**Background**

Laboratories fill microplates with handheld electronic multichannel pipettes. Long runs tire the hand, and the depth and angle of the tips vary from stroke to stroke. They need a benchtop pipetting robot that holds such a pipette and brings its tips to a reservoir, a tube strip and a microplate in turn. The pipette draws and dispenses by itself, holds the protocol and commands the robot by radio. About 400 robots are needed a year.

**Goals**

- Hold a pipette of 0.4 kg with 8, 12 or 16 channels, clipped in and released by hand.
- Reach every column of a 96-well plate (127.76 x 85.48 mm, ANSI/SLAS 1-2004) laid either way, twelve 0.2 ml tubes at 9 mm pitch, and a 10, 25 or 100 ml reservoir up to 35 mm tall. Plate and tubes weigh up to 1 kg.
- Tips end 35 to 100 mm below the pipette's seat. The shortest must come within 20 mm of the surface under the reservoir; the longest must clear a 45 mm plate by 10 mm.
- Move at 150 mm/s sideways and 80 mm/s vertically.
- Place tips within 0.5 mm of a well's centre.

**Constraints**

- At most 400 mm wide, 380 mm deep, 430 mm high and 12 kg.
- 24 V from an outside adapter with a 5.5 x 2.5 mm plug, 70 W at most; a USB-B socket for firmware.
- A trapped finger feels no more than 100 N. A key cuts the drives within 0.1 s even if the controller hangs. The pipette doesn't sink when power fails.
- No damage from a hand leaning with 100 N on the housing's front edges, the plate's support or the pipette's seat, or from a 50 N thumb on the release.
- Wet bench: drips, and wiping with disinfectant.
- The 12-channel head stands in an opening 118 mm long, the 8- and 16-channel heads in one of 82 mm. The neck, 85 mm higher, passes a 29 mm gap.

# The design

**One row of tips, three places to visit**

The tips stand in a row from front to back, so one sideways motion and one vertical motion reach everything. With the plate lengthwise its twelve columns span 99 mm. The reservoir and tubes lie beside it, and the last column ends up 172.5 mm from the reservoir position. I give the sideways axis 184 mm.

The working loads are small: 0.4 kg of pipette and 1 kg of labware. The 100 N hand sizes the structure, and the power cut and the trapped finger size the lift.

**The plate travels, the pipette only rises**

A fixed plate under a travelling tower would save width. But the tower, with spine, motor, arm and pipette, weighs over 2.5 kg, and its motor and sensor leads would flex with every stroke. A sled with full labware weighs 1.7 kg and needs no lead at all. With its tube rack it sweeps from x = 7 to 343 mm, which fits a 360 mm housing, so the plate moves.

The reservoir stands on a low deck, 22 mm above the bench, and the sled passes over it. The lowest screw heads under the sled run at about 69 mm, so a 35 mm reservoir has 12 mm to spare, and about 7 mm under tubes that hang in the rack.

**A sled hung from one rail behind the wet deck**

A second rail under the sled's front edge would cross the deck where the reservoir stands. I use a single 15 mm miniature rail at the back, with two blocks. A hand on the front edge is 195 mm ahead of it: 100 N x 0.195 m = 19.5 N m, against a catalogue static moment of roughly 45 N m for each block.

The sled is 8 mm aluminium with a 4 mm deep nest. At the edge of the nest the hand gives 11.1 N m on a section 142 x 4 mm, about 29 MPa, leaving out the narrow spring grooves. Behind the nest the sled narrows to a 74 mm tongue. At the left end of travel the tongue stops at x = 85, clear of the sled motor, which ends at 51.

The motor is a NEMA 17 stepper with a 20-tooth pulley of 6.4 mm radius and a 6 mm belt. At speed it gives 0.2 N m / 6.4 mm = 31 N. Bringing 1.7 kg to 150 mm/s in 0.1 s takes 2.6 N, plus a few newtons of seal drag.

**Two nests in one, with the play taken out**

Two nests side by side would be over 210 mm wide. Mine cross each other, so one 142 mm sled takes the plate either way. The pockets are 128.3 x 86 mm, which leaves about 0.5 mm of play, and 0.8 mm round the smallest plate that the standard allows, 0.25 mm under size. A loose plate could lie 0.4 mm off either way, most of the placing tolerance. A leaf spring at one corner of each nest therefore pushes the plate into the opposite corner, with an estimated 0.7 to 2.8 N. There it lies up to 0.4 mm off every time, which firmware can correct sideways but not from front to back.

**A lift with no room under its screw**

The sled's tongue passes beneath the tower, 1.5 mm below the end of the lead screw, so no motor fits in line below. Above, the top bearing block ends at 376 mm. A 48 mm motor and a 20 mm coupling would reach 444 mm, over the 430 mm limit. The motor therefore stands behind the spine, shaft up, and drives the screw 1:1 by a short belt through a window in the spine.

A belt lift would be simpler, but arm and pipette weigh 11 N. On a 6.4 mm pulley that is 70 N mm, and the motor's detent holds about 15, so the pipette would fall. On a screw of 8 mm lead the weight gives 11 x 8 / 2π = 14 N mm, against 35 N mm from nut drag and detent together. At rest no brake is needed.

The driver's sense resistors limit the lift motor to 0.3 A. At 0.47 A it would give (130 - 20) N mm x 2π x 0.5 / 8 mm = 43 N at speed, four times the weight, and a finger under the arm would feel about 70 N near standstill. But a nut without losses or drag would make that 170 N mm x 2π / 8 mm + 11 N = 145 N. At 0.3 A the finger feels (110 - 20) N mm x 2π x 0.5 / 8 mm + 11 N = 46 N, and 110 N mm x 2π / 8 mm + 11 N = 97 N at worst. That leaves (83 - 20) N mm x 2π x 0.5 / 8 mm = 25 N at speed, twice the weight. The sled presses with 0.4 N m / 6.4 mm = 63 N.

One 12 mm rail with a long block guides the arm. A hand on the pipette's seat, 203 mm ahead of the spine, gives about 20 N m, against roughly 36 N m for that block.

**A seat for three heads and a clamp for one neck**

A fixed cradle with a 118 mm opening takes the 12-channel head. A flap with an 82 mm opening folds down over it for the other two, and folds up into the holder, where two ball plungers keep it. Exchangeable cradles would do the same but could be mislaid.

An acetal fork with a 29 mm gap grips the neck. It rocks on two pins, and a leaf spring shuts it with 5 N, 22 mm behind the pivot. A thumb 14 mm behind the pivot needs about 8 N to start and 13 N when open.

**Frame, skins and how they are made**

A milled 6061 beam, 281 x 34.5 x 39 mm, carries the sled rail, and a 12 mm milled spine stands on its back. In steel these two would add about 3.4 kg and take the robot past 12 kg. At 400 a year milling suits them, and the yoke, blocks, sled and holder: each has several faces and bores that must agree.

Base, beam cover and tower cap are injection-moulded ABS. Thermoforming would not give the bosses, ribs and keypad well. The two large mouldings have 3.5 mm walls and 0.6° draft, and the seam between them leans 3° so that the mould halves shut on it. Tools for so few pieces are a burden. The tower's skin is bent stainless sheet, because a moulded tube 262 mm tall would taper by 2.7 mm a side. Sheet-metal brackets and the floor plate are laser-cut.

**Bought parts, board and leads**

Rails, steppers, belts, lead screw, 625 bearings, optical home sensors and rubber buffers are bought. One board under the right-hand platform carries both drivers. A latch enables them: a stall clears it at once, and the start/pause or on/off key after 30 ms, without the controller's help. Motor and sensor leads run down to the floor plate, along it, and end in plugs. No lead moves.

**Building it and getting back in**

The beam is built up with rail, sled drive and floor plate. The tower is built aside and doweled to it. The base goes on, then the sled, the roof bracket, the beam cover and the tower's skin. Carriage plate and holder follow, and the board comes last, from below on its own tray. The same hatch gives access to the sled belt's tensioner.

**Check against the brief**

Size: met, 360 x 342 x 390 of 400 x 380 x 430 mm. Mass: met, about 10 of 12 kg.

Reach: met. Plate columns need 73.5 to 172.5 mm of the 184 mm travel, the tubes 47.5 mm. Tip heights: met; the shortest tip comes within 14.5 mm of the deck (20 allowed), the longest clears a 45 mm plate by 20 mm (10 asked). Pipette heads and neck: met, with openings of 118, 82 and 29 mm as asked. Payloads: met, 4 and 10 N against the 100 N hands.

Speeds: sideways met on the force margin above; the lift's, with 25 N against 11 N, to be tested. Placing within 0.5 mm: to be tested; the nest alone can take 0.4 mm of it from front to back, friction may hold a 1 kg plate off its corner, and without encoders, steps lost without a stall show only at homing. Each nest must move 0.2 mm toward its spring, to halve the first, and the friction be worked out.

Supply: met, 24 V x 2.9 A = 70 W, with both sockets on the right side. Radio: to be tested; its module is on the board. Key: met, 30 ms of 100. Power failure: met at rest, 14 against 35 N mm; a descending arm has only the nut's 20, and needs a brake if wear takes that under 14. Trapped finger: to be tested; by calculation it feels 46 to 97 N before impact, since the nut's efficiency and drag are uncertain. The force with the impact, and the lift at 80 mm/s with a pipette in it, are to be tested before release. At worst 3 N is left for the impact, so the cradle needs a soft underside, which isn't in the model yet.

Hand on the sled: met, with 29 MPa in the sled (yield 275) and about 45 MPa in the floor plate (yield 210), which sags some 2 mm. The rail's screws govern: 19.5 N m / 7.5 mm on two M3 gives 260 MPa, where grade A2-70, which must be ordered, yields at 450. Hand on the seat: met. The cradle's 8.5 x 5 mm arm bears 100 N x 24 mm / 35 mm³ = 68 MPa; the M2 screw at its root takes 100 N x 33.5 / 7.4 = 450 N, about 220 MPa, both within the same yields. The arm may slide down to its buffer, or onto the sled if that stands below. Hand on the housings: to be tested, above all on the beam cover. I estimate 1.2 mm of sag beside the roof bracket, and the sled's tongue is only 1.5 mm below; if they touch, the bracket must be wider. Thumb on the release: to be tested; 50 N puts about (50 x 14 - 8.5 x 22) / 3.4 = 150 N on the edge that stops the fork, and the acetal's stress there is still to be worked out.

Drips and disinfectant: to be tested. An overhang, a 1.5 mm sill and the rail wipers are the only seals at the sled's slot; if drips pass, the sill must rise. Cost of the moulds: not costed.

Two more weak spots stay open. The fork's barbs don't lock, so a hard pull can free the pipette; it needs a catch. And at the bottom of its stroke the cradle is 16 mm below the sled's top, so only firmware keeps the two apart; a switch must stop the sled while the arm is low.

design.py (build123d, millimetres) builds the pieces and their assembly, and ends with product, the parts list, where each made piece names the folder of its shop programs. Its other words: bodies: what moves as one, the first standing still; joins: how the copies of a body hold; joints: a tree, each at 0 in the pose drawn; holds_by: the pair that keeps a setting, or hand, or load; flexible: thin and springy; stops: copies that meet at the end of a range; couples: gears, screws, belts and cables; followers: pushed along until they touch; cables: drawn only; order: each copy with the way it comes from, and how far; show: about six seconds of the product at work; bends: pressed aside as the other moves; in_place: wound, tied or threaded where it sits; carries: the load of its use; yearly: how many are made in a year; spec: the ratings, loads, sizes and flows of such a product; drives: what moves each axis; tools: tool points with their payload; unit: two parts of one bought reducer or screw. Part 1 of 4:

FILE: design.py
"""Benchtop pipetting robot: a tower lifts a handheld multichannel pipette, a sled moves a microplate under it."""

import functools
import math
from typing import NamedTuple

from build123d import *


UP, DOWN, FRONT, BACK, LEFT, RIGHT = (0, 0, 1), (0, 0, -1), (0, -1, 0), (0, 1, 0), (-1, 0, 0), (1, 0, 0)
STAND, HANG = (Align.CENTER, Align.CENTER, Align.MIN), (Align.CENTER, Align.CENTER, Align.MAX)
CUT = Mode.SUBTRACT

# Metric screws: pitch, clearance hole, counterbore
PITCH = {2: 0.4, 2.5: 0.45, 3: 0.5, 4: 0.7, 5: 0.8}
CLEARANCE = {2: 2.4, 2.5: 2.9, 3: 3.4, 4: 4.5, 5: 5.5}
COUNTERBORE = {2: 4.3, 3: 6, 4: 7.6, 5: 9.5}
TIGHT, SLIP, EASY = -0.02, 0.03, 0.2  # reamed holes for dowels
CLINCH_HOLE = 4.2  # for self-clinching M3 nuts and standoffs
EDGE = 0.5  # chamfer of milled edges
EDGE_BREAK = 0.25  # brushed off the cut edges of the tower's sheets

# Stock sheet
PLATE, SHEET, FLAG_T, LEAF_T = 3.04, 1.52, 0.91, 0.3
LEAF_BEND = 1.2
NEST_SPRING_T, NEST_SPRING_BEND = 0.46, 1.9

# Main datums
TOWER_X, ROW_Y = 149, 101  # the middle of the row of tips
SLED_TRAVEL, LIFT_DOWN, LIFT_UP = 184, 87, 85
FOOT_H = 5
FLOOR = FOOT_H + PLATE

# Housings
WALL, DRAFT, SEAM = 3.5, 0.6, 0.5
SHUT_OFF = 3  # lean of the side seams and of the slot's ends, along which the halves of the moulds shut on each other
WIDTH, BASE_BACK, BEAM_BACK, DEPTH = 360, 247, 282, 342
DECK_Z, PLATFORM_Z, COVER_Z, BOX_Z, NECK_Z, SHELL_TOP, HEIGHT = 22, 62, 88, 114, 121, 383, 390
PLATFORM_X, LEDGE_Y, LEDGE_BACK = 201, 186.5, 196.5
BASE_R, LEDGE_R, COVER_R, INNER_R = 6, 3, 4, 1
COVE_R = WALL / 2  # in the corner between two walls, whose other side is rounded by one wall more
SLOPE_Z, SLOPE_RUN = 47, 30
SLOPE = math.degrees(math.atan2(PLATFORM_Z - SLOPE_Z, SLOPE_RUN))
SLOT_LEFT, SLOT_RIGHT, SLOT_TOP = 82, 351, 81.5
SILL = [(190, 0.5), (193, 1.5)]  # front and height of the two steps in the sled's slot
TOWER_W, TOWER_D, TOWER_Y, CHANNEL_W = 96, 68, 191, 45.6
TOWER_BACK = TOWER_Y + TOWER_D
CHANNEL_LIP, CHANNEL_REBATE = 1, 3  # behind the channel's edges in the tower's foot
NECK_LEAN = (NECK_Z - FOOT_H) * math.tan(math.radians(DRAFT))
LOCATOR_H, LOCATOR_ROUND, SIDE_LOCATOR_R = 2, 0.7, 11
LABEL_X, LABEL_Z, LABEL_W, LABEL_H, LABEL_FLOOR, LABEL_T = 311.5, 28, 77, 23, 0.9, 0.25
USB_Y, JACK_Y = 143.5, 178.5
BOSS_D, INSERT_L = 10, 6
ROOF_BRACKET_X, ROOF_BRACKET_W, ROOF_BRACKET_REACH, ROOF_BRACKET_DROP = 283, 80, 49, 62
DECK_BOSSES = [(18, 18), (18, 170), (192, 88)]
POSTS = {40: [(216, 48), (344, 48), (216, 178)], 60: [(72, 270), (344, 270), (236, 254)], 90: [(TOWER_X - 36, 329), (TOWER_X + 36, 329)]}  # by length
FEET = [(x, y) for y in (22, 266) for x in (42, 318)]

# Keypad, in the plane of the slope
KEYPAD = Pos(280.5, 0, SLOPE_Z) * Rot(SLOPE, 0, 0) * Pos(0, 16.3, 0)
FILM_W, FILM_H, FILM_SEAT, KEYPAD_R = 136, 25.4, 0.5, 2.5
FILM_T = 0.254  # 10 mil overlay film
KEY_H, KEY_SIZE, ARROW_W, ARROW_H = 0.3, 15, 15, 7.5
SWITCH_H, SWITCH_SOLDER, KEY_PLAY = 1.9, 0.05, 0.1  # C&K KMR2; the play takes up the scatter of switch, spacer and embossing
KEY_SPACER_T, KEY_SPACER_BACK = SWITCH_H + SWITCH_SOLDER + KEY_PLAY - KEY_H, 12.2  # with its adhesive
KEY_MARGIN, KEY_LAND = 2, 2  # of free film round a key, and the least of bonded film along the edge
KEY_BOARD_T, KEY_BOARD_BACK = 1, 11.7
VENT_W, VENT_Y, VENT_D = 2, -4, 1
ARROWS = [(-55, 3, 0), (-55, -3, 180), (-33, 0, 90), (-26, 0, -90)]  # middle of the base line, turn
SQUARE_KEYS = [20, 52]
KEY_LAMP, LAMP_D, LAMP_H = (4.8, 4.8), 3, 0.2
KEY_LAMPS = [(x + KEY_LAMP[0], KEY_LAMP[1]) for x in SQUARE_KEYS]
LINK_LAMP, ERROR_LAMP = ((sum(SQUARE_KEYS) / 2, s * KEY_LAMP[1]) for s in (1, -1))
KEY_SOCKET = (-3.5, 1)
VENT_HOLE = (KEY_SOCKET[0], VENT_Y)  # beside the socket, in the base's opening for it
KEYPAD_WIRES = ["+3V3", "KEY1", "KEY2", "KEY3", "KEY4", "KEY5", "LAMP1", "LAMP2", "KEY6", "LAMP3", "LAMP4", "GND"]

# Sled axis
BEAM_LEFT, BEAM_L, BEAM_Y, BEAM_D, BEAM_H = 65, 281, 211, 34.5, 39
RAIL_SEAT = 1
BEAM_STEP, BEAM_STEP_L = 7, 58
CABLE_WAY = (256, 304, 10)
X_RAIL = dict(w=15, h=10, length=280, pitch=40, sink=4.5)  # MGN15
X_BLOCK = dict(w=32, top=16, bottom=4, length=42.1, across=25, along=20, thread=4)  # MGN15C
X_RAIL_Y, X_RAIL_Z = 228, FLOOR + BEAM_H - RAIL_SEAT
BUFFER_D, BUFFER_H = 8, 3
CARRIER_L, CARRIER_D, CARRIER_T = BEAM_L - 2 * BUFFER_H - SLED_TRAVEL, 33, 10
CARRIER_SHOULDER, CARRIER_SHOULDER_H = 1, 1.5
CARRIER_X, CARRIER_Z = BEAM_LEFT + BEAM_L - BUFFER_H - CARRIER_L / 2, X_RAIL_Z + X_BLOCK["top"]
X_BLOCKS = [s * (CARRIER_L - X_BLOCK["length"] - 1) / 2 for s in (-1, 1)]
JAW_X, JAW_L, JAW_FRONT, JAW_D, JAW_T, JAW_SCREW_Y = -7.5, 30, -30, 13.5, 6, 10.8
BELT_W, BELT_T, BELT_PITCH = 6, 0.63, 2  # GT2; only its back is drawn, without the teeth of 0.75
PULLEY_TEETH, PULLEY_D, PULLEY_FLANGE, PULLEY_L, PULLEY_HUB, PULLEY_BELT, SET_SCREW_AT = 20, 12.2, 16, 16, 7.5, 11.1, 3.7
IDLER_W, IDLER_FLANGE = 8.5, 18
SHIM_T, WASHER_T = 0.5, 1  # DIN 988, 3 x 6
X_BELT_Y, X_BELT_Z = BEAM_Y - PLATE - SHIM_T - IDLER_W / 2, CARRIER_Z - PULLEY_D / 2 - BELT_T
X_MOTOR_X, X_CENTRES = 30, 300
MOTOR_ARM_Y, MOTOR_ARM_W, MOTOR_ARM_END, MOTOR_SCREW_XS, MOTOR_DOWEL_XS = -28, 22, 92, (50, 76), (41, 85)  # the motor plate's arm, from the motor's axis
SHAFT_RELIEF_W, SHAFT_RELIEF_Y, SHAFT_RELIEF_ROOF = 14, 191, 1.5  # under the base's ledge; the shaft's end keeps 2.7 from it
MOTOR_W, MOTOR_L, MOTOR_HOLES, MOTOR_PILOT, SHAFT_D, SHAFT_L, SHAFT_FLAT = 42.3, 48, 31, 22, 5, 24, 2  # NEMA 17
SENSOR_W, SENSOR_H, SENSOR_T, SENSOR_PITCH, SENSOR_EAR = 24, 12, 5, 18, 5.5
FLAG_PITCH, FLAG_BLADE, FLAG_REACH = 13, 11, 18

# Sled and tube rack
SLED_X, SLED_W, SLED_FRONT, SLED_BACK, SLED_T = 201, 142, -71, 84, 8
TONGUE_X, TONGUE_BACK = 68, 143.5
NEST_L, NEST_W, NEST_DEPTH, NEST_LEAD = 128.3, 86, 4, 1  # ANSI/SLAS 1-2004 microplate, 127.76 x 85.48
PORTRAIT_X, LANDSCAPE_X = 61, 71
NEST_SPRINGS = [(PORTRAIT_X + NEST_W / 2, NEST_L / 2, 45), (LANDSCAPE_X + NEST_L / 2, -NEST_W / 2, -45)]  # corner, outward
SPRING_HOLE, NEST_SPRING_W, NEST_NOSE, NEST_RAMP, NEST_RAMP_H = 9, 5, (-3.6, 5.1), 30, 4.6
NEST_LEAF_X, NEST_LEAF_NECK, NEST_LEAF_BODY, NEST_ROOT, NEST_FOOT = -3.2, (-1.6, 2.6), (2, 6.2), (-20.5, -29.7), 3.6
NEST_LEAF_STEP, NEST_ROOT_R = -24, 1.5  # where the leaf's top steps down to its tail, and the round in its root
SPRING_WAY_W, SPRING_WAYS = 2.6, [(0, -31.2, 3), (-5.4, -25.5, 6.5)]  # start, end and depth
NEST_FINGER_LINE = [(NEST_LEAF_X, NEST_LEAF_NECK[0]), (NEST_LEAF_X, 3.2), NEST_NOSE, (NEST_NOSE[0] + NEST_RAMP_H * math.tan(math.radians(NEST_RAMP)), NEST_NOSE[1] + NEST_RAMP_H)]
NEST_FOOT_LINE = [(NEST_LEAF_X, NEST_LEAF_NECK[1]), (NEST_LEAF_X, -NEST_SPRING_T / 2), (NEST_FOOT, -NEST_SPRING_T / 2)]
RACK_X, RACK_T, RACK_L, TUBE_D, TUBE_PITCH, TUBES = 196.5, 4.5, 112, 6.2, 9, 12  # strip of 0.2 ml PCR tubes

# Lift
SCREW_Y = 216
SPINE_W, SPINE_T, SPINE_Y, SPINE_TOP = 76, 12, BEAM_Y + BEAM_D, 376
SPINE_BACK = SPINE_Y + SPINE_T
BELT_WINDOW = (24, 92, 106)
Z_RAIL = dict(w=12, h=8, length=220, pitch=25, sink=4.5)  # MGN12
Z_BLOCK = dict(w=27, top=13, bottom=3, length=45.4, across=20, along=20, thread=3.5)  # MGN12H
Z_RAIL_Z = 230
BEARING_D, BEARING_W, BEARING_SHOULDER = 16, 5, 13.5  # 625
UPPER_FLOAT = 1  # of the lead screw in its upper bearing
BLOCK_W, BLOCK_FRONT, BLOCK_BACK = 48, -19, SPINE_Y - SCREW_Y
LOWER_Z, LOWER_T, LOWER_STEP, UPPER_Z, UPPER_T = 107, 12, 4, 366, 10
LEAD_D, LEAD, NUT_D, NUT_L, NUT_FLANGE, NUT_FLANGE_T, NUT_CIRCLE = 8, 8, 20, 20, 38, 5, 30
SPACER_D, SPACER_BORE, SPACER_L = 8, 5.1, 2.5
Z_PULLEY_Z, LEAD_END = LOWER_Z - SPACER_L - PULLEY_L, 81.5
Z_CENTRES, Z_MOTOR_Z, Z_BRACKET_W, Z_BRACKET_DROP = 90, 84, 52, 32
YOKE_W, YOKE_H, YOKE_Z, YOKE_LEG, YOKE_FRONT, YOKE_BLOCK = 42.5, 64, LOWER_Z + LOWER_T + BUFFER_H + LIFT_DOWN, 7.5, -21, 22
YOKE_BACK, YOKE_SHOULDER_H = BLOCK_BACK + RAIL_SEAT - Z_BLOCK["top"], 3
UPPER_WING, Z_FLAG_X, Z_FLAG_Z = -41, -17.5, 54

# Tower skin
SHELL_Z = NECK_Z + SEAM
SHELL_TONGUE, SHELL_TAB_W, SHELL_TAB_L, RELIEF = 85, 34, 21, 1.6
STRIP_W, STRIP_END_W, STRIP_TAB_W, STRIP_TAB_L = 26, 44.4, 8, 16
STRIP_EAR = 10  # each tab widens to a square round its clinch nut
CAP_WALL, CAP_LIP = 2.5, 4

# Carriage plate and pipette holder
CARRIAGE_W, CARRIAGE_T, CARRIAGE_H, CARRIAGE_BACK, CARRIAGE_Z = 45, 8, 124, 187, 149
CARRIAGE_RECESS, CARRIAGE_RECESS_Z, CARRIAGE_BEVEL, CARRIAGE_EDGE, LEG_X = 0.5, 64, 5, 0.3, 17.5
HOLDER_X, HOLDER_Z, HOLDER_T, HOLDER_END, HOLDER_H, SHOULDER_H = 139, 156, 10, 67, 90, 58
HOLDER_BACK = CARRIAGE_BACK - CARRIAGE_T - ROW_Y
EAR_IN, EAR_OUT = 19, 25
FLAP_SLOT, FLAP_SLOT_H = 55, 10
POCKET_IN, POCKET_OUT, POCKET_LOW, POCKET_HIGH, POCKET_DEPTH = 35, 62.5, 7.7, 38.5, 8
WINDOW_Y, WINDOW_Z, WINDOW_D = 58, 29.5, 14
LEAF_POCKET_W, LEAF_POCKET_Z, LEAF_POCKET_DEPTH = 28, 70, 4
FLUTE_R, FLUTE_DEPTH, FLUTE_Z = 28, 1.5, 16
ARM_REACH, CRADLE_T, CRADLE_GAP, CRADLE_LEDGE = 29, 5, 59, -1
CRADLE_RELIEF = 0.3  # under the flap's heel
FLAP_PIVOT, FLAP_PIN, FLAP_UNDER, FLAP_OVER, FLAP_LEDGE, FLAP_GAP, FLAP_RIM, FLAP_END = (-5.5, 3), 2.5, 3, 2.5, -0.5, 41, 46, 61.5
FLAP_PLAY, FLAP_PIN_L, PUNCH_D = 0.7, 16, 3
PLUNGER = dict(d=3, over=0.05, length=4, collar=3.5, collar_t=0.6, ball=2.38, stroke=0.7)  # GN 614, whose body is up to 0.1 over size
PLUNGER_PLACE = (5.3, (FLAP_OVER - FLAP_UNDER) / 2)
GRIP_PIVOT, GRIP_PIN, GRIP_PIN_L, GRIP_REST, GRIP_OPEN = (-7, 85.5), 3, 12, 3, 9
GRIP_TOP, GRIP_UNDER, GRIP_HALF, GRIP_PAD, GRIP_TIP, GRIP_ROOT, GRIP_GAP, GRIP_ROUND = 5, -4, 18.7, -10.5, 39, 9, 29, 1
PRONG_UNDER, PRONG_RAMP, BARB_X, BARB_UNDER, TIP_UNDER = -5.2, 17, 27, -7.4, 1
DISH_X, DISH_D, DISH_DEPTH = -14, 23, 1.5
LEAF_WAY_W, LEAF_WAY_END, LEAF_WAY_TOP = 18, -25, 0.5
NOTCH_Z = GRIP_PIVOT[1] + GRIP_UNDER / math.cos(math.radians(GRIP_REST)) + GRIP_PIVOT[0] * math.tan(math.radians(GRIP_REST))
LEAF_W, LEAF_ARM_W, LEAF_REACH, LEAF_H, LEAF_TIP = 25, 16, 22, 10.6, 4
LEAF_PRELOAD = 11  # degrees that its arm stands higher when it is free

# Main board
BOARD_X, BOARD_Y, BOARD_W, BOARD_D, BOARD_T, STANDOFF_L = 237.5, 90, 118, 100, 1.6, 10
BOARD_Z = FOOT_H - SHEET + STANDOFF_L
HATCH_LEFT, HATCH_FRONT, HATCH_BACK, TRAY_LAP = BOARD_X - 2, BOARD_Y - 2, BOARD_Y + BOARD_D + 2, 10
PLATE_GAP = WALL + 0.5  # from the housings' outside to the bottom plate's edge
BOARD_HOLES = [(5.5, 5.5), (112.5, 5.5), (5.5, 64), (112.5, 72)]
SENSOR_SOCKETS, MOTOR_SOCKETS, SOCKET_ROW, KEYPAD_SOCKET = [11, 43], [27, 59], 80, (39.5, 8)
PORT_FACE = BOARD_W + 0.5
USB_W, USB_L, USB_H, JACK_W, JACK_L, JACK_H, JACK_AXIS = 12, 16.5, 11, 10, 13, 11, 6.4
JST_XH = dict(pitch=2.5, end=2.45, front=3.4, back=2.35, h=7, mated=9.8, wall=0.8)
JST_PH = dict(pitch=2, end=1.95, front=2.8, back=1.7, h=6, mated=8, wall=0.5)
JST_PH_SMT = dict(end=3, front=2.8, back=2.2, h=6.6)
JACK_PIN, USB_PIN = (PORT_FACE - 12, JACK_Y - BOARD_Y), (PORT_FACE - 15, USB_Y - BOARD_Y + 1.25)  # pin 1 of each socket
SOCKET_LEGS = {JACK_PIN: [(3, 0, 0), (2.3, 6, 0), (1.6, 9, 0), (2.5, 7, -4.5), (2.5, 7, 4.5)], USB_PIN: [(2.3, 4.7, 4.75), (2.3, 4.7, -7.25)]}  # diameter and place of their large holes

# Where the pieces stand
BEAM_AT = Pos(BEAM_LEFT, BEAM_Y, FLOOR)
X_RAIL_AT = Pos(BEAM_LEFT + BEAM_L / 2, X_RAIL_Y, X_RAIL_Z)
CARRIER_AT = Pos(CARRIER_X, X_RAIL_Y, CARRIER_Z)
JAW_AT = CARRIER_AT * Pos(JAW_X, JAW_FRONT, 0)
END_PLATES_AT = [Location(Plane((x, X_RAIL_Y, X_RAIL_Z), BACK, RIGHT)) for x in (BEAM_LEFT - PLATE, BEAM_LEFT + BEAM_L)]
X_MOTOR_AT = Location(Plane((X_MOTOR_X, BEAM_Y + BEAM_STEP, X_BELT_Z), RIGHT, FRONT))
TENSIONER_AT = Location(Plane((X_MOTOR_X + X_CENTRES, BEAM_Y, X_BELT_Z), RIGHT, FRONT))
IDLER_AT = TENSIONER_AT * Pos(0, 0, BEAM_Y - X_BELT_Y)
X_PULLEY_AT = X_MOTOR_AT * Pos(0, 0, BEAM_Y + BEAM_STEP - X_BELT_Y - PULLEY_BELT)
X_FLAG_AT = CARRIER_AT * Location(Plane((-41, -CARRIER_D / 2, CARRIER_T / 2), RIGHT, FRONT))
X_SENSOR_AT = END_PLATES_AT[0] * Pos(-(CARRIER_D + FLAG_T) / 2, 23, -SENSOR_T)
SLED_AT = Pos(SLED_X, ROW_Y, CARRIER_Z + CARRIER_T)
RACK_AT = SLED_AT * Pos(RACK_X - SLED_X, 0, SLED_T)
NEST_SPRINGS_AT = [SLED_AT * Pos(x, y, 0) * Rot(0, 0, turn) for x, y, turn in NEST_SPRINGS]
ROOF_BRACKET_AT = Pos(ROOF_BRACKET_X, BEAM_Y + BEAM_D, COVER_Z - WALL)
SPINE_AT = Pos(TOWER_X, SPINE_Y, FLOOR)
Z_RAIL_AT = Location(Plane((TOWER_X, SPINE_Y + RAIL_SEAT, Z_RAIL_Z), UP, FRONT))
LOWER_AT, UPPER_AT, YOKE_AT = (Pos(TOWER_X, SCREW_Y, z) for z in (LOWER_Z, UPPER_Z, YOKE_Z))
RETAINERS_AT = [LOWER_AT, UPPER_AT * Pos(0, 0, UPPER_T) * Rot(180, 0, 0)]
NUT_AT = YOKE_AT * Pos(0, 0, YOKE_H)
Z_BLOCK_AT = Z_RAIL_AT * Pos(YOKE_Z + YOKE_BLOCK - Z_RAIL_Z, 0, 0)
Z_BRACKET_AT = Pos(TOWER_X, SPINE_BACK, Z_MOTOR_Z)
Z_MOTOR_AT = Pos(TOWER_X, SCREW_Y + Z_CENTRES, Z_MOTOR_Z) * Rot(0, 0, 90)
Z_PULLEYS_AT = [Z_MOTOR_AT * Pos(0, 0, Z_PULLEY_Z - Z_MOTOR_Z), Pos(TOWER_X, SCREW_Y, Z_PULLEY_Z)]
Z_FLAG_AT = YOKE_AT * Location(Plane((Z_FLAG_X, YOKE_BACK, Z_FLAG_Z), DOWN, BACK))
Z_SENSOR_AT = UPPER_AT * Location(Plane((Z_FLAG_X - FLAG_BLADE - 9, BLOCK_BACK - SENSOR_W / 2 - 0.2, -SENSOR_T), FRONT, UP))
SHELL_AT, STRIP_AT, CAP_AT = (Pos(TOWER_X, TOWER_Y, z) for z in (SHELL_Z, SLOT_TOP, SHELL_TOP))
CARRIAGE_AT = Pos(TOWER_X, CARRIAGE_BACK, CARRIAGE_Z)
HOLDER_AT = Pos(HOLDER_X, ROW_Y, HOLDER_Z)
FLAP_AT = HOLDER_AT * Pos(FLAP_PIVOT[0], 0, FLAP_PIVOT[1])
GRIPPER_AT = HOLDER_AT * Pos(GRIP_PIVOT[0], 0, GRIP_PIVOT[1]) * Rot(0, GRIP_REST, 0)
LEAF_AT = HOLDER_AT * Pos(-LEAF_POCKET_DEPTH, 0, LEAF_POCKET_Z + 2)
BOARD_AT = Pos(BOARD_X, BOARD_Y, BOARD_Z)
BOARD_TOP = BOARD_AT * Pos(0, 0, BOARD_T)
BOTTOM_AT, TRAY_AT = Pos(0, 0, FOOT_H), Pos(0, 0, FOOT_H - SHEET)
FILM_AT = KEYPAD * Pos(0, 0, -FILM_SEAT)
KEY_SPACER_AT = FILM_AT * Pos(0, 0, -KEY_SPACER_T)
KEY_BOARD_AT = KEY_SPACER_AT * Pos(0, 0, -KEY_BOARD_T)
KEYPAD_SOCKETS_AT = [BOARD_TOP * Pos(*KEYPAD_SOCKET), KEY_BOARD_AT * Pos(*KEY_SOCKET) * Rot(180, 0, 0)]
KEYPAD_PLUGS_AT = [KEYPAD_SOCKETS_AT[0], KEYPAD_SOCKETS_AT[1] * Pos(0, 0, JST_PH_SMT["h"] - JST_PH["h"])]
SENSOR_SOCKETS_AT, MOTOR_SOCKETS_AT = ([BOARD_TOP * Pos(x, SOCKET_ROW) for x in row] for row in (SENSOR_SOCKETS, MOTOR_SOCKETS))


class Holes(NamedTuple):
    """A group of holes. kind: "clear" or "tap" for a screw of size d, "ream" or "drill" at diameter d. out: the way that their mouths face. sink: depth of a counterbore. lead: chamfer of the mouth."""

    kind: str
    d: float
    depth: float
    out: tuple
    points: list
    through: bool = True
    sink: float = 0
    lead: float = 0


def moved(at, point):
    return tuple(round(v, 4) for v in (at * Pos(*point)).position)


def turned(at, way):
    return tuple(round(v, 4) for v in Vector(moved(at, way)) - at.position)


def mating(holes, here, there, kind, depth, through=False, d=None):
    """The holes of the piece at there that go on where these holes of the piece at here end."""
    across = there.inverse() * here
    ends = [moved(across, Vector(p) - Vector(holes.out) * holes.depth) for p in holes.points]
    return Holes(kind, d or holes.d, depth, turned(across, holes.out), ends, through)


def grid(across, along, z=0, x=0, y=0):
    return [(x + i * along / 2, y + j * across / 2, z) for i in (-1, 1) for j in (-1, 1)]


def rail_holes(rail):
    count = int(rail["length"] - 10) // rail["pitch"] + 1
    return Holes("clear", 3, rail["h"], UP, [((k - (count - 1) / 2) * rail["pitch"], 0, rail["h"]) for k in range(count)], sink=rail["sink"])


def spring_foot_taps(at):
    return mating(NEST_SPRING_SCREWS, at, SLED_AT, "tap", 4.5)


# Holes of the sled axis
END_PLATE_SCREWS = Holes("clear", 4, PLATE, UP, [(4, -9, PLATE), (4, -27, PLATE)])
LEFT_PLATE_SCREWS = END_PLATE_SCREWS._replace(out=DOWN, points=[(x, y, 0) for x, y, _ in END_PLATE_SCREWS.points])
SENSOR_SCREWS = Holes("clear", 3, SENSOR_T, DOWN, [(s * SENSOR_PITCH / 2, SENSOR_EAR / 2, 0) for s in (-1, 1)])
SENSOR_TAPS = mating(SENSOR_SCREWS, X_SENSOR_AT, END_PLATES_AT[0], "tap", PLATE, True)
FLAG_SCREWS = Holes("clear", 3, FLAG_T, UP, [(0, 0, FLAG_T), (FLAG_PITCH, 0, FLAG_T)])
MOTOR_SCREWS = Holes("clear", 3, PLATE, UP, grid(MOTOR_HOLES, MOTOR_HOLES, PLATE))
MOTOR_PLATE_SCREWS = Holes("clear", 4, PLATE, UP, [(x, MOTOR_ARM_Y, PLATE) for x in MOTOR_SCREW_XS])
MOTOR_PLATE_DOWELS = [Holes("ream", 3 + fit, PLATE, DOWN, [(x, MOTOR_ARM_Y, 0)], lead=0.3) for x, fit in zip(MOTOR_DOWEL_XS, (SLIP, EASY))]  # one places the plate, the other clocks it
MOTOR_DOWEL_SEATS = Holes("ream", 3 + TIGHT, 6, FRONT, [moved(BEAM_AT.inverse() * X_MOTOR_AT, holes.points[0]) for holes in MOTOR_PLATE_DOWELS], False, lead=0.3)
TENSIONER_SCREWS = Holes("clear", 4, PLATE, UP, [(x, -21, PLATE) for x in (-18, 2)])
IDLER_TAP = Holes("tap", 3, PLATE, UP, [(0, 0, PLATE)])
ROOF_BRACKET_SCREWS = Holes("clear", 4, PLATE, BACK, [(s * 30, PLATE, 8 - ROOF_BRACKET_DROP) for s in (-1, 1)])
BEAM_SCREWS = Holes("clear", 5, PLATE, DOWN, [(x, X_RAIL_Y, 0) for x in (90, 150, 230, 325)])
CARRIER_SCREWS = Holes("clear", 3, CARRIER_T, UP, [p for x in X_BLOCKS for p in grid(X_BLOCK["across"], X_BLOCK["along"], CARRIER_T, x)], sink=3.2)
JAW_SCREWS = Holes("clear", 3, CARRIER_T, UP, [(JAW_X + s * 10, JAW_FRONT + JAW_SCREW_Y, CARRIER_T) for s in (-1, 1)], sink=3.5)
SLED_SCREWS = Holes("clear", 4, SLED_T, UP, grid(14, 28, SLED_T, 105, X_RAIL_Y - ROW_Y), sink=4.5)
SLED_DOWELS = Holes("ream", 4 + SLIP, SLED_T, UP, [(x, X_RAIL_Y - ROW_Y, SLED_T) for x in (76, 134)])
RACK_SCREWS = Holes("clear", 3, RACK_T, UP, [(13, s * 51, RACK_T) for s in (-1, 1)], sink=3)
NEST_SPRING_SCREWS = Holes("clear", 2, NEST_SPRING_T, DOWN, [(1.2, y, -NEST_SPRING_T) for y in (NEST_ROOT[0] - 2.3, NEST_ROOT[1] + 2.3)])
TUBE_HOLES = Holes("drill", TUBE_D, RACK_T, UP, [(0, (k - (TUBES - 1) / 2) * TUBE_PITCH, RACK_T) for k in range(TUBES)])
BEAM_HOLES = [
    mating(rail_holes(X_RAIL), X_RAIL_AT, BEAM_AT, "tap", 6),
    mating(BEAM_SCREWS, BOTTOM_AT, BEAM_AT, "tap", 11),
    mating(MOTOR_PLATE_SCREWS, X_MOTOR_AT, BEAM_AT, "tap", 8.5),
    MOTOR_DOWEL_SEATS,
    mating(TENSIONER_SCREWS, TENSIONER_AT, BEAM_AT, "tap", 8.5),
    mating(ROOF_BRACKET_SCREWS, ROOF_BRACKET_AT, BEAM_AT, "tap", 8.5),
    mating(LEFT_PLATE_SCREWS, END_PLATES_AT[0], BEAM_AT, "tap", 8.5),
    mating(END_PLATE_SCREWS, END_PLATES_AT[1], BEAM_AT, "tap", 8.5),
]
CARRIER_HOLES = [
    CARRIER_SCREWS,
    JAW_SCREWS,
    mating(SLED_SCREWS, SLED_AT, CARRIER_AT, "tap", CARRIER_T, True),
    mating(SLED_DOWELS, SLED_AT, CARRIER_AT, "ream", 6, d=4 + TIGHT),
    mating(FLAG_SCREWS, X_FLAG_AT, CARRIER_AT, "tap", 6),
]
JAW_HOLES = [mating(JAW_SCREWS, CARRIER_AT, JAW_AT, "tap", JAW_T, True)]
SLED_HOLES = [SLED_SCREWS, SLED_DOWELS, mating(RACK_SCREWS, RACK_AT, SLED_AT, "tap", SLED_T, True), *map(spring_foot_taps, NEST_SPRINGS_AT)]

# Holes of the lift
SPINE_SCREWS = Holes("clear", 5, SPINE_T, BACK, [(s * 29, SPINE_T, z) for s in (-1, 1) for z in (7, 22)], sink=5.5)
SPINE_DOWELS = Holes("ream", 5 + SLIP, SPINE_T, BACK, [(s * 15, SPINE_T, 30) for s in (-1, 1)])
LOWER_SCREWS = Holes("clear", 4, SPINE_T, BACK, [(s * 18, SPINE_T, LOWER_Z + LOWER_T / 2 - FLOOR) for s in (-1, 1)], sink=4.5)
LOWER_DOWELS = Holes("ream", 3 + SLIP, SPINE_T, BACK, [(s * 9, SPINE_T, LOWER_Z + LOWER_T / 2 - FLOOR) for s in (-1, 1)])
UPPER_SCREWS = Holes("clear", 4, SPINE_T, BACK, [(s * 15, SPINE_T, UPPER_Z + UPPER_T / 2 - FLOOR) for s in (-1, 1)], sink=4.5)
Z_BRACKET_SCREWS = Holes("clear", 4, PLATE, BACK, [(s * 17, PLATE, -22) for s in (-1, 1)])
SHELL_SCREWS = Holes("clear", 4, SHEET, BACK, [(s * 28, SPINE_BACK + SHEET - TOWER_Y, z) for s in (-1, 1) for z in (20, 228)])
CAP_SCREWS = Holes("clear", 3, SHEET, DOWN, [(s * 11, TOWER_D - 15, SHELL_TOP - SHELL_Z - SHEET) for s in (-1, 1)])
RETAINER_SCREWS = Holes("clear", 3, SHEET, DOWN, [(s * 13, 0, -SHEET) for s in (-1, 1)])
STRIP_NUT = (STRIP_END_W / 2 - STRIP_TAB_W + STRIP_EAR / 2, STRIP_TAB_L - STRIP_EAR / 2)
LOWER_STRIP_SCREWS = Holes("clear", 3, LOWER_STEP, DOWN, [(s * STRIP_NUT[0], TOWER_Y + STRIP_NUT[1] - SCREW_Y, 0) for s in (-1, 1)])
UPPER_STRIP_SCREWS = Holes("clear", 3, UPPER_T, UP, [(x, y, UPPER_T) for x, y, _ in LOWER_STRIP_SCREWS.points])
STRIP_HOLES = [mating(holes, at, STRIP_AT, "drill", SHEET, True, CLINCH_HOLE) for holes, at in ((LOWER_STRIP_SCREWS, LOWER_AT), (UPPER_STRIP_SCREWS, UPPER_AT))]
NUT_SCREWS = Holes("clear", 4, NUT_FLANGE_T, UP, [(s * NUT_CIRCLE / 2, 0, NUT_FLANGE_T) for s in (-1, 1)])
YOKE_SCREWS = Holes("clear", 3, YOKE_BACK - YOKE_FRONT, FRONT, [(x, YOKE_FRONT, z) for x, z, _ in grid(Z_BLOCK["along"], Z_BLOCK["across"], y=YOKE_BLOCK)], sink=YOKE_BACK - YOKE_FRONT - 7)
BEAM_HOLES += [mating(SPINE_SCREWS, SPINE_AT, BEAM_AT, "tap", 11), mating(SPINE_DOWELS, SPINE_AT, BEAM_AT, "ream", 8, d=5 + TIGHT)]
SPINE_HOLES = [
    SPINE_SCREWS, SPINE_DOWELS, LOWER_SCREWS, LOWER_DOWELS, UPPER_SCREWS,
    mating(rail_holes(Z_RAIL), Z_RAIL_AT, SPINE_AT, "tap", SPINE_T - RAIL_SEAT, True),
    mating(Z_BRACKET_SCREWS, Z_BRACKET_AT, SPINE_AT, "tap", SPINE_T, True),
    mating(SHELL_SCREWS, SHELL_AT, SPINE_AT, "tap", SPINE_T, True),
]
LOWER_HOLES = [
    LOWER_STRIP_SCREWS,
    mating(RETAINER_SCREWS, LOWER_AT, LOWER_AT, "tap", LOWER_T, True),
    mating(LOWER_SCREWS, SPINE_AT, LOWER_AT, "tap", 10),
    mating(LOWER_DOWELS, SPINE_AT, LOWER_AT, "ream", 6, d=3 + TIGHT),
]
FLAG_WINDOW = Holes("drill", 7, UPPER_T, UP, [(*moved(UPPER_AT.inverse() * Z_FLAG_AT, (0, FLAG_BLADE, FLAG_T / 2))[:2], UPPER_T)])
UPPER_HOLES = [
    UPPER_STRIP_SCREWS, FLAG_WINDOW,
    mating(RETAINER_SCREWS, RETAINERS_AT[1], UPPER_AT, "tap", UPPER_T, True),
    mating(SENSOR_SCREWS, Z_SENSOR_AT, UPPER_AT, "tap", UPPER_T, True),
    mating(UPPER_SCREWS, SPINE_AT, UPPER_AT, "tap", 10),
]

# Holes of the carriage plate and the holder
CARRIAGE_FACE = CARRIAGE_RECESS - CARRIAGE_T
CARRIAGE_SCREWS = Holes("clear", 4, -CARRIAGE_FACE, FRONT, [(s * LEG_X, CARRIAGE_FACE, z) for s in (-1, 1) for z in (73, 113)], sink=4)
CARRIAGE_DOWELS = Holes("ream", 4 + SLIP, -CARRIAGE_FACE, FRONT, [(s * LEG_X, CARRIAGE_FACE, 93) for s in (-1, 1)])
COVER_TAPS = Holes("tap", 3, -CARRIAGE_FACE, FRONT, [(s * LEG_X, CARRIAGE_FACE, z) for s in (-1, 1) for z in (66.5, 119.5)], lead=EDGE)
ARM_SCREWS = Holes("clear", 4, HOLDER_BACK - HOLDER_END, FRONT, [(TOWER_X - HOLDER_X, HOLDER_END, z) for z in (9, 49)], sink=4.5)
ARM_DOWELS = Holes("ream", 3 + SLIP, CARRIAGE_T, FRONT, [(11, -CARRIAGE_T, z) for z in (26, 46)])
ARM_MIDDLE = (HOLDER_END + HOLDER_BACK) / 2
HOLDER_SCREWS = Holes("clear", 4, HOLDER_T, LEFT, [(-HOLDER_T, ARM_MIDDLE, z) for z in (18.5, 39.5)], sink=4.5)
HOLDER_DOWEL = Holes("ream", 3 + SLIP, HOLDER_T, LEFT, [(-HOLDER_T, ARM_MIDDLE, 29)])
CRADLE_SCREWS = Holes("clear", 2, CRADLE_T, DOWN, [(-2.1, y, -CRADLE_T) for y in (-63, ARM_MIDDLE)], sink=2.3)
CRADLE_ARM_SCREW = Holes("clear", 3, CRADLE_T, DOWN, [(21, ARM_MIDDLE, -CRADLE_T)], sink=3.2)
LEAF_SCREWS = Holes("clear", 2.5, LEAF_T, RIGHT, [(LEAF_T, s * 9.5, 4) for s in (-1, 1)])
YOKE_HOLES = [
    YOKE_SCREWS,
    mating(CARRIAGE_SCREWS, CARRIAGE_AT, YOKE_AT, "tap", 10),
    mating(CARRIAGE_DOWELS, CARRIAGE_AT, YOKE_AT, "ream", 7, d=4 + TIGHT),
    mating(NUT_SCREWS, NUT_AT, YOKE_AT, "tap", 8.5),
    mating(FLAG_SCREWS, Z_FLAG_AT, YOKE_AT, "tap", 6),
]
CARRIAGE_HOLES = [CARRIAGE_SCREWS, CARRIAGE_DOWELS, COVER_TAPS, ARM_DOWELS, mating(ARM_SCREWS, HOLDER_AT, CARRIAGE_AT, "tap", CARRIAGE_T, True)]
ARM_HOLES = [
    ARM_SCREWS,
    Holes("ream", 3 + TIGHT, 5, BACK, [moved(HOLDER_AT.inverse() * CARRIAGE_AT, p) for p in ARM_DOWELS.points], False),
    mating(HOLDER_SCREWS, HOLDER_AT, HOLDER_AT, "tap", 8),
    mating(HOLDER_DOWEL, HOLDER_AT, HOLDER_AT, "ream", 5, d=3 + TIGHT),
    mating(CRADLE_ARM_SCREW, HOLDER_AT, HOLDER_AT, "tap", 7.5),
]
HOLDER_HOLES = [
    HOLDER_SCREWS, HOLDER_DOWEL,
    mating(CRADLE_SCREWS, HOLDER_AT, HOLDER_AT, "tap", 4.2),
    mating(LEAF_SCREWS, LEAF_AT, HOLDER_AT, "tap", HOLDER_T - LEAF_POCKET_DEPTH, True),
    *[Holes("ream", GRIP_PIN + TIGHT, EAR_OUT - EAR_IN, (0, s, 0), [(GRIP_PIVOT[0], s * EAR_OUT, GRIP_PIVOT[1])], lead=EDGE) for s in (-1, 1)],
    Holes("drill", PUNCH_D, HOLDER_BACK - HOLDER_END, BACK, [(FLAP_PIVOT[0], HOLDER_BACK, FLAP_PIVOT[1])], False),  # the punch that presses the rear pin stops on its floor
    *[Holes("ream", FLAP_PIN + TIGHT, HOLDER_END - FLAP_SLOT, (0, s, 0), [(FLAP_PIVOT[0], s * HOLDER_END, FLAP_PIVOT[1])], lead=0.4 * (s < 0)) for s in (-1, 1)],
]
FLAP_HOLES = [Holes("ream", FLAP_PIN + SLIP, FLAP_PIN_L + 0.5, (0, s, 0), [(0, s * (FLAP_SLOT - FLAP_PLAY), 0)], False, lead=0.3) for s in (-1, 1)]  # deep enough to drive the pins in and free the flap
PLUNGER_HOLES = [Holes("ream", PLUNGER["d"], PLUNGER["length"], (0, s, 0), [(PLUNGER_PLACE[0], s * (FLAP_SLOT - FLAP_PLAY), PLUNGER_PLACE[1])], False) for s in (-1, 1)]
GRIPPER_HOLES = [Holes("drill", GRIP_PIN + 0.1, GRIP_PIN_L + 0.5, (0, s, 0), [(0, s * GRIP_HALF, 0)], False) for s in (-1, 1)]  # deep enough to drive the pins in and free the gripper

# Holes of the bottom plate
HOUSING_SCREWS = Holes("clear", 4, PLATE, DOWN, [(x, y, 0) for x, y in DECK_BOSSES + POSTS[40]])
COVER_SCREWS = Holes("clear", 4, PLATE, DOWN, [(x, y, 0) for x, y in POSTS[60] + POSTS[90]])
FOOT_TAPS = Holes("tap", 3, PLATE, DOWN, [(x, y, 0) for x, y in FEET])
STANDOFF_HOLES = Holes("drill", CLINCH_HOLE, SHEET, DOWN, [(BOARD_X + x, BOARD_Y + y, 0) for x, y in BOARD_HOLES])
TRAY_SCREWS = Holes("clear", 3, SHEET, DOWN, [(x, y, 0) for x in (HATCH_LEFT - TRAY_LAP / 2, WIDTH - 15) for y in (HATCH_FRONT - TRAY_LAP / 2, HATCH_BACK + TRAY_LAP / 2)])
TRAY_TAPS = mating(TRAY_SCREWS, TRAY_AT, BOTTOM_AT, "tap", PLATE, True)


def rounded(corners):
    """For each corner (point, radius) of a line: where its arc starts, its middle, and where it ends."""
    arcs = []
    for k, (point, r) in enumerate(corners):
        a, b = ((corners[j % len(corners)][0] - point).normalized() for j in (k - 1, k + 1))
        half = math.radians(a.get_angle(b)) / 2
        reach = r / math.tan(half) if r else 0
        arcs.append((point + a * reach, point + (a + b).normalized() * (r / math.sin(half) - r) if r else point, point + b * reach))
    return arcs


def shape(*corners):
    """A flat face through corners (x, y) or (x, y, radius)."""
    if sum(a[0] * b[1] - a[1] * b[0] for a, b in zip(corners, corners[1:] + corners[:1])) < 0:
        corners = corners[::-1]
    arcs, edges = rounded([(Vector(*c[:2]), c[2] if len(c) > 2 else 0) for c in corners]), []
    for arc, following in zip(arcs, arcs[1:] + arcs[:1]):
        if (arc[0] - arc[2]).length > 1e-6:
            edges.append(Edge.make_three_point_arc(*arc))
        if (arc[2] - following[0]).length > 1e-6:
            edges.append(Edge.make_line(arc[2], following[0]))
    return Face(Wire(edges))


def oblong(x0, x1, y0, y1, r=0):
    return shape((x0, y0, r), (x1, y0, r), (x1, y1, r), (x0, y1, r))


def disc(d, x=0, y=0):
    return Face(Wire.make_circle(d / 2, Plane((x, y, 0))))


def both_sides(*corners):
    """The corners of one half, and those of its mirror image across the x axis."""
    return *corners, *[(x, -y, *r) for x, y, *r in corners[::-1]]


def bent(line, t, r):
    """The section of a sheet of thickness t, bent with inner radius r along its middle line."""
    points, sides = [Vector(*p) for p in line], ([], [])
    ways = [(b - a).normalized() for a, b in zip(points, points[1:])]
    for point, a, b in zip(points, ways[:1] + ways, ways + ways[-1:]):
        normal, turn = Vector(*UP).cross(a + b) / (1 + a.dot(b)), a.cross(b).Z
        for side, s in zip(sides, (1, -1)):
            corner = point + normal * (s * t / 2)
            side.append((corner.X, corner.Y, 0 if abs(turn) < 1e-9 else r if turn * s > 0 else r + t))
    return shape(*sides[0], *sides[1][::-1])


def rise(face, z0, z1, taper=0, mode=Mode.ADD):
    """Extrudes a face in x and y from z0 to z1; with a taper it narrows toward z1."""
    extrude(Pos(0, 0, z0) * (face if z1 > z0 else -face), abs(z1 - z0), taper=taper, mode=mode)


def along_y(face, y0, y1, mode=Mode.ADD):
    """Extrudes a face in x and z from y0 to y1."""
    extrude(Plane.XZ.offset(-y0) * face, abs(y1 - y0), dir=(0, y1 - y0, 0), mode=mode)


def along_x(face, x0, x1, mode=Mode.ADD):
    """Extrudes a face in y and z from x0 to x1."""
    extrude(Plane.YZ.offset(x0) * face, abs(x1 - x0), dir=(x1 - x0, 0, 0), mode=mode)


def bore(*groups):
    for holes in groups:
        steps = [(CLEARANCE[holes.d] if holes.kind == "clear" else holes.d, holes.depth)]
        if holes.sink:
            steps.append((COUNTERBORE[holes.d], holes.sink))
        if holes.kind == "tap" and not holes.through:
            steps.append((holes.d - PITCH[holes.d], holes.depth + 3 * PITCH[holes.d]))
        with Locations(*[Plane(p, z_dir=holes.out) for p in holes.points]):
            for d, depth in steps:
                Cylinder(d / 2, depth, align=HANG, mode=CUT)
            if holes.lead:
                Cone(holes.d / 2, holes.d / 2 + holes.lead, holes.lead, align=HANG, mode=CUT)


def rim(part, axis, index):
    """The outer edges of a part's first (0) or last (-1) faces along an axis."""
    return [e for f in part.faces().filter_by(axis).group_by(axis)[index] for e in f.outer_wire().edges()]


def turn_profile(*corners, mode=Mode.ADD):
    """Revolves corners (radius, z) about z."""
    revolve(Plane.XZ * shape(*corners), Axis.Z, mode=mode)


def bosses(points, roof, end, insert=5, d=BOSS_D):
    """Takes bosses for heat-set inserts out of a housing's room."""
    for x, y in points:
        rise(disc(d, x, y), roof, end, DRAFT, CUT)
        rise(disc(insert, x, y), end, end + INSERT_L)
        rise(disc(insert, x, y), end + INSERT_L, roof, DRAFT)




def keypad_plan(half, front, back, depth, r):
    """A rectangle of the keypad's plane, seen along the mould's pull."""
    (x0, y0, _), (x1, y1, _) = moved(KEYPAD, (-half, front, -depth)), moved(KEYPAD, (half, back, -depth))
    return oblong(x0, x1, y0, y1, r)


def keypad_well(plan, depth):
    with BuildPart() as well:
        rise(plan, PLATFORM_Z + 1, SLOPE_Z - 12, DRAFT)
        split(bisect_by=Plane(KEYPAD).offset(-depth), keep=Keep.TOP)
    return well.part


def step_plan(inset, back):
    r = BASE_R - inset
    return shape((PLATFORM_X + inset, inset, r), (WIDTH - inset, inset, r), (WIDTH - inset, back), (inset, back), (inset, LEDGE_Y + inset, LEDGE_R), (PLATFORM_X + inset, LEDGE_Y + inset, 3 + inset))


def deck_round(back):
    """Under the cove between the deck and the step. It keeps the wall even, and runs out toward the deck's edges"""
    roof, r, edge = DECK_Z - WALL, COVE_R + WALL, WALL + 2 * INNER_R
    with BuildPart() as corner:
        rise(oblong(-2 * r, WIDTH + 2 * r, -2 * r, back + 2 * r), FOOT_H, roof)
        rise(step_plan(WALL, back), FOOT_H, roof + 2 * r, DRAFT)
        fillet(edges(Select.NEW).group_by(Axis.Z)[-1], r)
        rise(oblong(edge, PLATFORM_X + 3 * r, edge, LEDGE_Y + 3 * r), roof, roof + r, 45, Mode.INTERSECT)
    return corner.part


def base_step(inset, back):
    """The platform with its keypad slope, and the ledge behind the deck."""
    with BuildPart() as step:
        rise(step_plan(inset, back), FOOT_H, PLATFORM_Z - inset, DRAFT)
        split(bisect_by=Plane(KEYPAD).offset(-inset), keep=Keep.BOTTOM)
        tops = [f for f in step.faces() if f.normal_at().Z > 0.5]
        fillet([e for f in tops for e in f.edges() if e.center().Y < back - 2 and sum(e in g.edges() for g in tops) == 1], INNER_R if inset else 1.2)
    return step.part


def reservoir_locators():
    """Outlines of the low pads that place the 10, 25 and 100 ml reservoirs, and of the hollows under them."""
    pads, hollows = [], []
    for s in (-1, 1):
        half = [(41, 80.5, 6), (41, 66, 3), (26, 66, 3), (26, 77, 8)]
        pads.append(shape(*[(x, s * y, r) for x, y, r in half], *[(-x, s * y, r) for x, y, r in half[::-1]]))
        for k in (-1, 1):
            pads.append(shape((k * 5, 26, 1.5), (k * 21.5, 26, 1.5), (k * 21.5, 42, 2), (k * 13, 51, 2), (k * 5, 51, 1.5)) if s > 0 else shape((k * 5, -26, 1.5), (k * 21.5, -26, 1.5), (k * 21.5, -54, 8), (k * 5, -54, 1.5)))
            hollows += [oblong(k * 28, k * 39, s * 68, s * 78.5, 3.5), shape((k * 7, s * 28, 1), (k * 19.5, s * 28, 1), (k * 19.5, s * (41 if s > 0 else 47), 1), (k * 12.5, s * (49 if s > 0 else 52), 1), (k * 7, s * (49 if s > 0 else 52), 1))]
    pads.append(disc(2 * SIDE_LOCATOR_R, PLATFORM_X - TOWER_X))
    hollows.append(disc(2 * SIDE_LOCATOR_R - 4, PLATFORM_X - TOWER_X))
    return [[Pos(TOWER_X, ROW_Y) * face for face in faces] for faces in (pads, hollows)]


WELL_DEPTH = FILM_SEAT + KEY_SPACER_T + KEY_BOARD_T

@functools.cache
def base_skin():
    with BuildPart() as skin:
        rise(shape((0, 0, BASE_R), (WIDTH, 0, BASE_R), (WIDTH, BASE_BACK), (0, BASE_BACK)), FOOT_H, DECK_Z, DRAFT)
        fillet([e for e in rim(skin, Axis.Z, -1) if e.center().Y < BASE_BACK - 2], 1)
        add(base_step(0, BASE_BACK))
        fillet(edges(Select.NEW), COVE_R)
        split(bisect_by=Plane(Pos(0, BASE_BACK, FOOT_H) * Rot(90 + SHUT_OFF, 0, 0)), keep=Keep.TOP)
        for pad in reservoir_locators()[0]:
            with BuildPart():
                rise(pad, DECK_Z, DECK_Z + LOCATOR_H, 10)
                fillet(edges().group_by(Axis.Z)[-1], LOCATOR_ROUND)
        for front, height in SILL:
            rise(oblong(SLOT_LEFT + 1, SLOT_RIGHT - 1, front, LEDGE_BACK + 2), PLATFORM_Z, PLATFORM_Z + height, 10)
        add(keypad_well(keypad_plan(FILM_W / 2 + 0.4, -FILM_H / 2 - 0.2, FILM_H / 2 + 0.9, 0, 2), WELL_DEPTH), mode=CUT)
    return skin.part


@functools.cache
def base_room():
    """All that the base's core forms"""
    roof, behind = DECK_Z - WALL, BASE_BACK + 5
    with BuildPart() as room:
        rise(shape((WALL, WALL, BASE_R - WALL), (WIDTH - WALL, WALL, BASE_R - WALL), (WIDTH - WALL, behind), (WALL, behind)), FOOT_H, roof, DRAFT)
        fillet([e for e in rim(room, Axis.Z, -1) if e.center().Y < behind - 2], INNER_R)
        add(base_step(WALL, behind))
        add(deck_round(behind))
        rise(oblong(WALL, WIDTH - WALL, LEDGE_BACK - 0.6, behind), FOOT_H, PLATFORM_Z + SILL[-1][1] + 1, DRAFT)
        rise(oblong(X_MOTOR_X - SHAFT_RELIEF_W / 2, X_MOTOR_X + SHAFT_RELIEF_W / 2, SHAFT_RELIEF_Y, behind, 2), PLATFORM_Z - 2 * WALL, PLATFORM_Z - SHAFT_RELIEF_ROOF, 3)
        add(keypad_well(keypad_plan(FILM_W / 2 + 3.5, -FILM_H / 2 - 2.5, FILM_H / 2 + 4.3, 0, 4), WELL_DEPTH + 3), mode=CUT)
        fillet(edges(Select.NEW).filter_by(Axis.X).sort_by(Axis.Y)[0], COVE_R)
        x, y, _ = moved(KEY_BOARD_AT, KEY_SOCKET)
        rise(oblong(x - 16, x + 16, y - 5.5, y + 5.5, 2), SLOPE_Z - 12, PLATFORM_Z, DRAFT)
        for hollow in reservoir_locators()[1]:
            rise(hollow, roof, roof + LOCATOR_H, 10)
        for rib in (oblong(2, PLATFORM_X, ROW_Y - 1, ROW_Y + 1), oblong(49, 51, 2, LEDGE_Y), oblong(99, 101, 2, LEDGE_Y)):
            rise(rib, DECK_Z, FLOOR, DRAFT, CUT)
        for rib in (oblong(PLATFORM_X + 2, WIDTH - 2, y - 1, y + 1) for y in (80, 130)):
            rise(rib, PLATFORM_Z - WALL, PLATFORM_Z - WALL - 9, DRAFT, CUT)
        bosses(DECK_BOSSES, roof, FLOOR)
        bosses(POSTS[40], PLATFORM_Z - WALL, FLOOR + 40)
    return room.part


@functools.cache
def base_ports():
    """The mouths for a USB-B plug and a 5.5 x 2.5 barrel plug."""
    usb_z, jack_z = BOARD_Z + BOARD_T + USB_H / 2, BOARD_Z + BOARD_T + JACK_AXIS
    with BuildPart() as ports:
        for plane, mouth, throat in ((Plane((WIDTH, USB_Y, usb_z), BACK, LEFT), oblong(-9.5, 9.5, -9.5, 9.5, 3.5), oblong(-7, 7, -7, 7, 1)), (Plane((WIDTH, JACK_Y, jack_z), BACK, LEFT), disc(16.5), disc(11.5))):
            extrude(plane * mouth, 2.2, taper=50)
            extrude(plane * throat, WALL + 1, taper=1)
    return ports.part


@functools.cache
def label_recess():
    with BuildPart() as recess:
        extrude(Plane((LABEL_X, 0, LABEL_Z), RIGHT, BACK) * oblong(-LABEL_W / 2, LABEL_W / 2, -LABEL_H / 2, LABEL_H / 2, 3), LABEL_FLOOR, taper=10)
    return recess.part


def make_base():
    with BuildPart() as base:
        add(base_skin())
        add(base_room(), mode=CUT)
        add(base_ports(), mode=CUT)
        add(label_recess(), mode=CUT)
    return base.part


def cover_blocks(inset, ahead=0):
    """The motor box, the tower's foot and the beam as one body; the beam may reach further ahead."""
    left, right, front = TOWER_X - TOWER_W / 2 - NECK_LEAN + inset, TOWER_X + TOWER_W / 2 + NECK_LEAN - inset, TOWER_Y - NECK_LEAN + inset
    r = max(COVER_R - inset, 2)
    with BuildPart() as blocks:
        rise(oblong(left, right, front, TOWER_BACK + NECK_LEAN - inset, r + 0.2), FOOT_H, NECK_Z + 6 * bool(inset), DRAFT)
        for plan, top in ((oblong(left, right, SCREW_Y, DEPTH - inset, r), BOX_Z), (oblong(inset, WIDTH - inset, front - ahead, BEAM_BACK - inset, r), COVER_Z)):
            with BuildPart():
                rise(plan, FOOT_H, top - inset, DRAFT)
                fillet(edges().group_by(Axis.Z)[-1], INNER_R if inset else 1.2)
        if ahead:
            fillet(edges(Select.NEW), COVE_R + inset)
    return blocks.part


def cover_coves(inset):
    """Where the tower's foot and the motor box meet the beam. They run out toward its front edge."""
    top, r, front = COVER_Z - inset, COVE_R + inset, TOWER_Y + inset + INNER_R
    with BuildPart() as coves:
        add(cover_blocks(inset, 3 * r))
        along_x(shape((front, FOOT_H), (BEAM_BACK + r, FOOT_H), (BEAM_BACK + r, top + r), (front + r, top + r), (front, top)), TOWER_X - TOWER_W, TOWER_X + TOWER_W, Mode.INTERSECT)
    return coves.part


@functools.cache
def cover_windows():
    """Where the cover is open over the base, the sled's slot, and the way for the shell's tongue."""
    with BuildPart() as windows:
        rise(oblong(-10, WIDTH + 10, LEDGE_Y - 10, BASE_BACK + SEAM), FOOT_H, PLATFORM_Z + SEAM, SHUT_OFF)
        rise(oblong(SLOT_LEFT, SLOT_RIGHT, LEDGE_Y - 5, SCREW_Y), PLATFORM_Z + SEAM, SLOT_TOP, SHUT_OFF)
        rise(oblong(TOWER_X - SHELL_TONGUE / 2 - 1, TOWER_X + SHELL_TONGUE / 2 + 1, SCREW_Y, TOWER_BACK + 0.8), BOX_Z - WALL - 1, NECK_Z, SHUT_OFF)
    return windows.part


@functools.cache
def channel_rebate():
    """Its leaning floor parts the mould in the channel, so that the channel's edges stand upright"""
    half = CHANNEL_W / 2 + CHANNEL_REBATE
    with BuildPart() as rebate:
        rise(oblong(TOWER_X - half, TOWER_X + half, TOWER_Y + CHANNEL_LIP, SCREW_Y), SLOT_TOP, NECK_Z + 1, SHUT_OFF)
    return rebate.part


@functools.cache
def cover_skin():
    with BuildPart() as skin:
        add(cover_blocks(0))
        add(cover_coves(0))
        with BuildPart(mode=CUT):
            rise(oblong(TOWER_X - CHANNEL_W / 2 - 0.4, TOWER_X + CHANNEL_W / 2 + 0.4, LEDGE_Y, TOWER_Y + 2 * WALL), NECK_Z, SLOT_TOP, DRAFT)
            add(channel_rebate(), mode=CUT)
        for s in (-1, 1):  # lips that place the shell
            rise(oblong(TOWER_X + s * (TOWER_W / 2 - SHEET - 0.3), TOWER_X + s * (TOWER_W / 2 - 5), TOWER_Y + 8, TOWER_BACK - 8), NECK_Z, NECK_Z + 3, 3)
    return skin.part


@functools.cache
def cover_room():
    with BuildPart() as room:
        add(cover_blocks(WALL))
        add(cover_coves(WALL))
        add(cover_windows())
        add(channel_rebate())
        bosses(POSTS[60], COVER_Z - WALL, FLOOR + 60)
        bosses(POSTS[90], BOX_Z - WALL, FLOOR + 90)
    return room.part


def make_beam_cover():
    with BuildPart() as cover:
        add(cover_skin())
        add(cover_room(), mode=CUT)
    return cover.part


def cap_plan(inset):
    return oblong(inset - TOWER_W / 2, TOWER_W / 2 - inset, inset, TOWER_D - inset, max(2 * SHEET - inset, 1))


@functools.cache
def cap_skin():
    with BuildPart() as skin:
        rise(cap_plan(0), SEAM, HEIGHT - SHELL_TOP, 1)
        chamfer(rim(skin, Axis.Z, -1), 1)
    return skin.part


def make_tower_cap():
    roof = HEIGHT - SHELL_TOP - CAP_WALL
    with BuildPart() as cap:
        add(cap_skin())
        with BuildPart(mode=CUT):
            rise(cap_plan(CAP_WALL), SEAM, roof, 1)
            fillet(edges().group_by(Axis.Z)[-1], CAP_WALL / 4)
        for s in (-1, 1):  # lips inside the shell
            rise(oblong(s * (TOWER_W / 2 - SHEET - 0.15), s * (TOWER_W / 2 - 3.7), 8, TOWER_D - 8), roof, -CAP_LIP, 1)
            fillet(edges().sort_by_distance((s * (TOWER_W / 2 - 3.7), TOWER_D / 2, roof))[0], CAP_WALL / 2)
        for x, y, _ in CAP_SCREWS.points:
            rise(disc(8, x, y), roof, 0, 1)
            rise(disc(4, x, y), 0, roof, mode=CUT)
    return cap.part


def key_outlines(play):
    arrow = shape((-ARROW_W / 2 - 2.4 * play, -play, 1 + play), (ARROW_W / 2 + 2.4 * play, -play, 1 + play), (0, ARROW_H + 1.4 * play, 1.5 + play))
    half = KEY_SIZE / 2 + play
    return [Pos(x, y) * Rot(0, 0, turn) * arrow for x, y, turn in ARROWS] + [oblong(x - half, x + half, -half, half, 2 + play) for x in SQUARE_KEYS]


def keypad_layer(back):
    return oblong(-FILM_W / 2, FILM_W / 2, -FILM_H / 2, back, KEYPAD_R)


@functools.cache
def embossing(z):
    """The six keys and the four lamps' windows, as they stand on the film's underside (z = 0) or its face."""
    play = (z - FILM_T) * math.tan(math.radians(22.5))
    with BuildPart() as raised:
        for key in key_outlines(play):
            rise(key, z, z + KEY_H, 45)
        for lamps, foot in ((KEY_LAMPS, z + KEY_H), ((LINK_LAMP, ERROR_LAMP), z)):
            for x, y in lamps:
                rise(disc(LAMP_D + 2 * play, x, y), foot, foot + LAMP_H, 45)
    return raised.part


def make_keypad_film():
    """One unbroken, embossed overlay of clear polyester. The print on its back leaves the lamps' windows free.
    A key sinks 0.3 mm to switch. The film adds 1.4 to 2.3 N to the switch's 1.2 N, and bears 26 MPa at most."""
    with BuildPart() as film:
        rise(keypad_layer(FILM_H / 2), 0, FILM_T)
        add(embossing(FILM_T))
        add(embossing(0), mode=CUT)
    return film.part
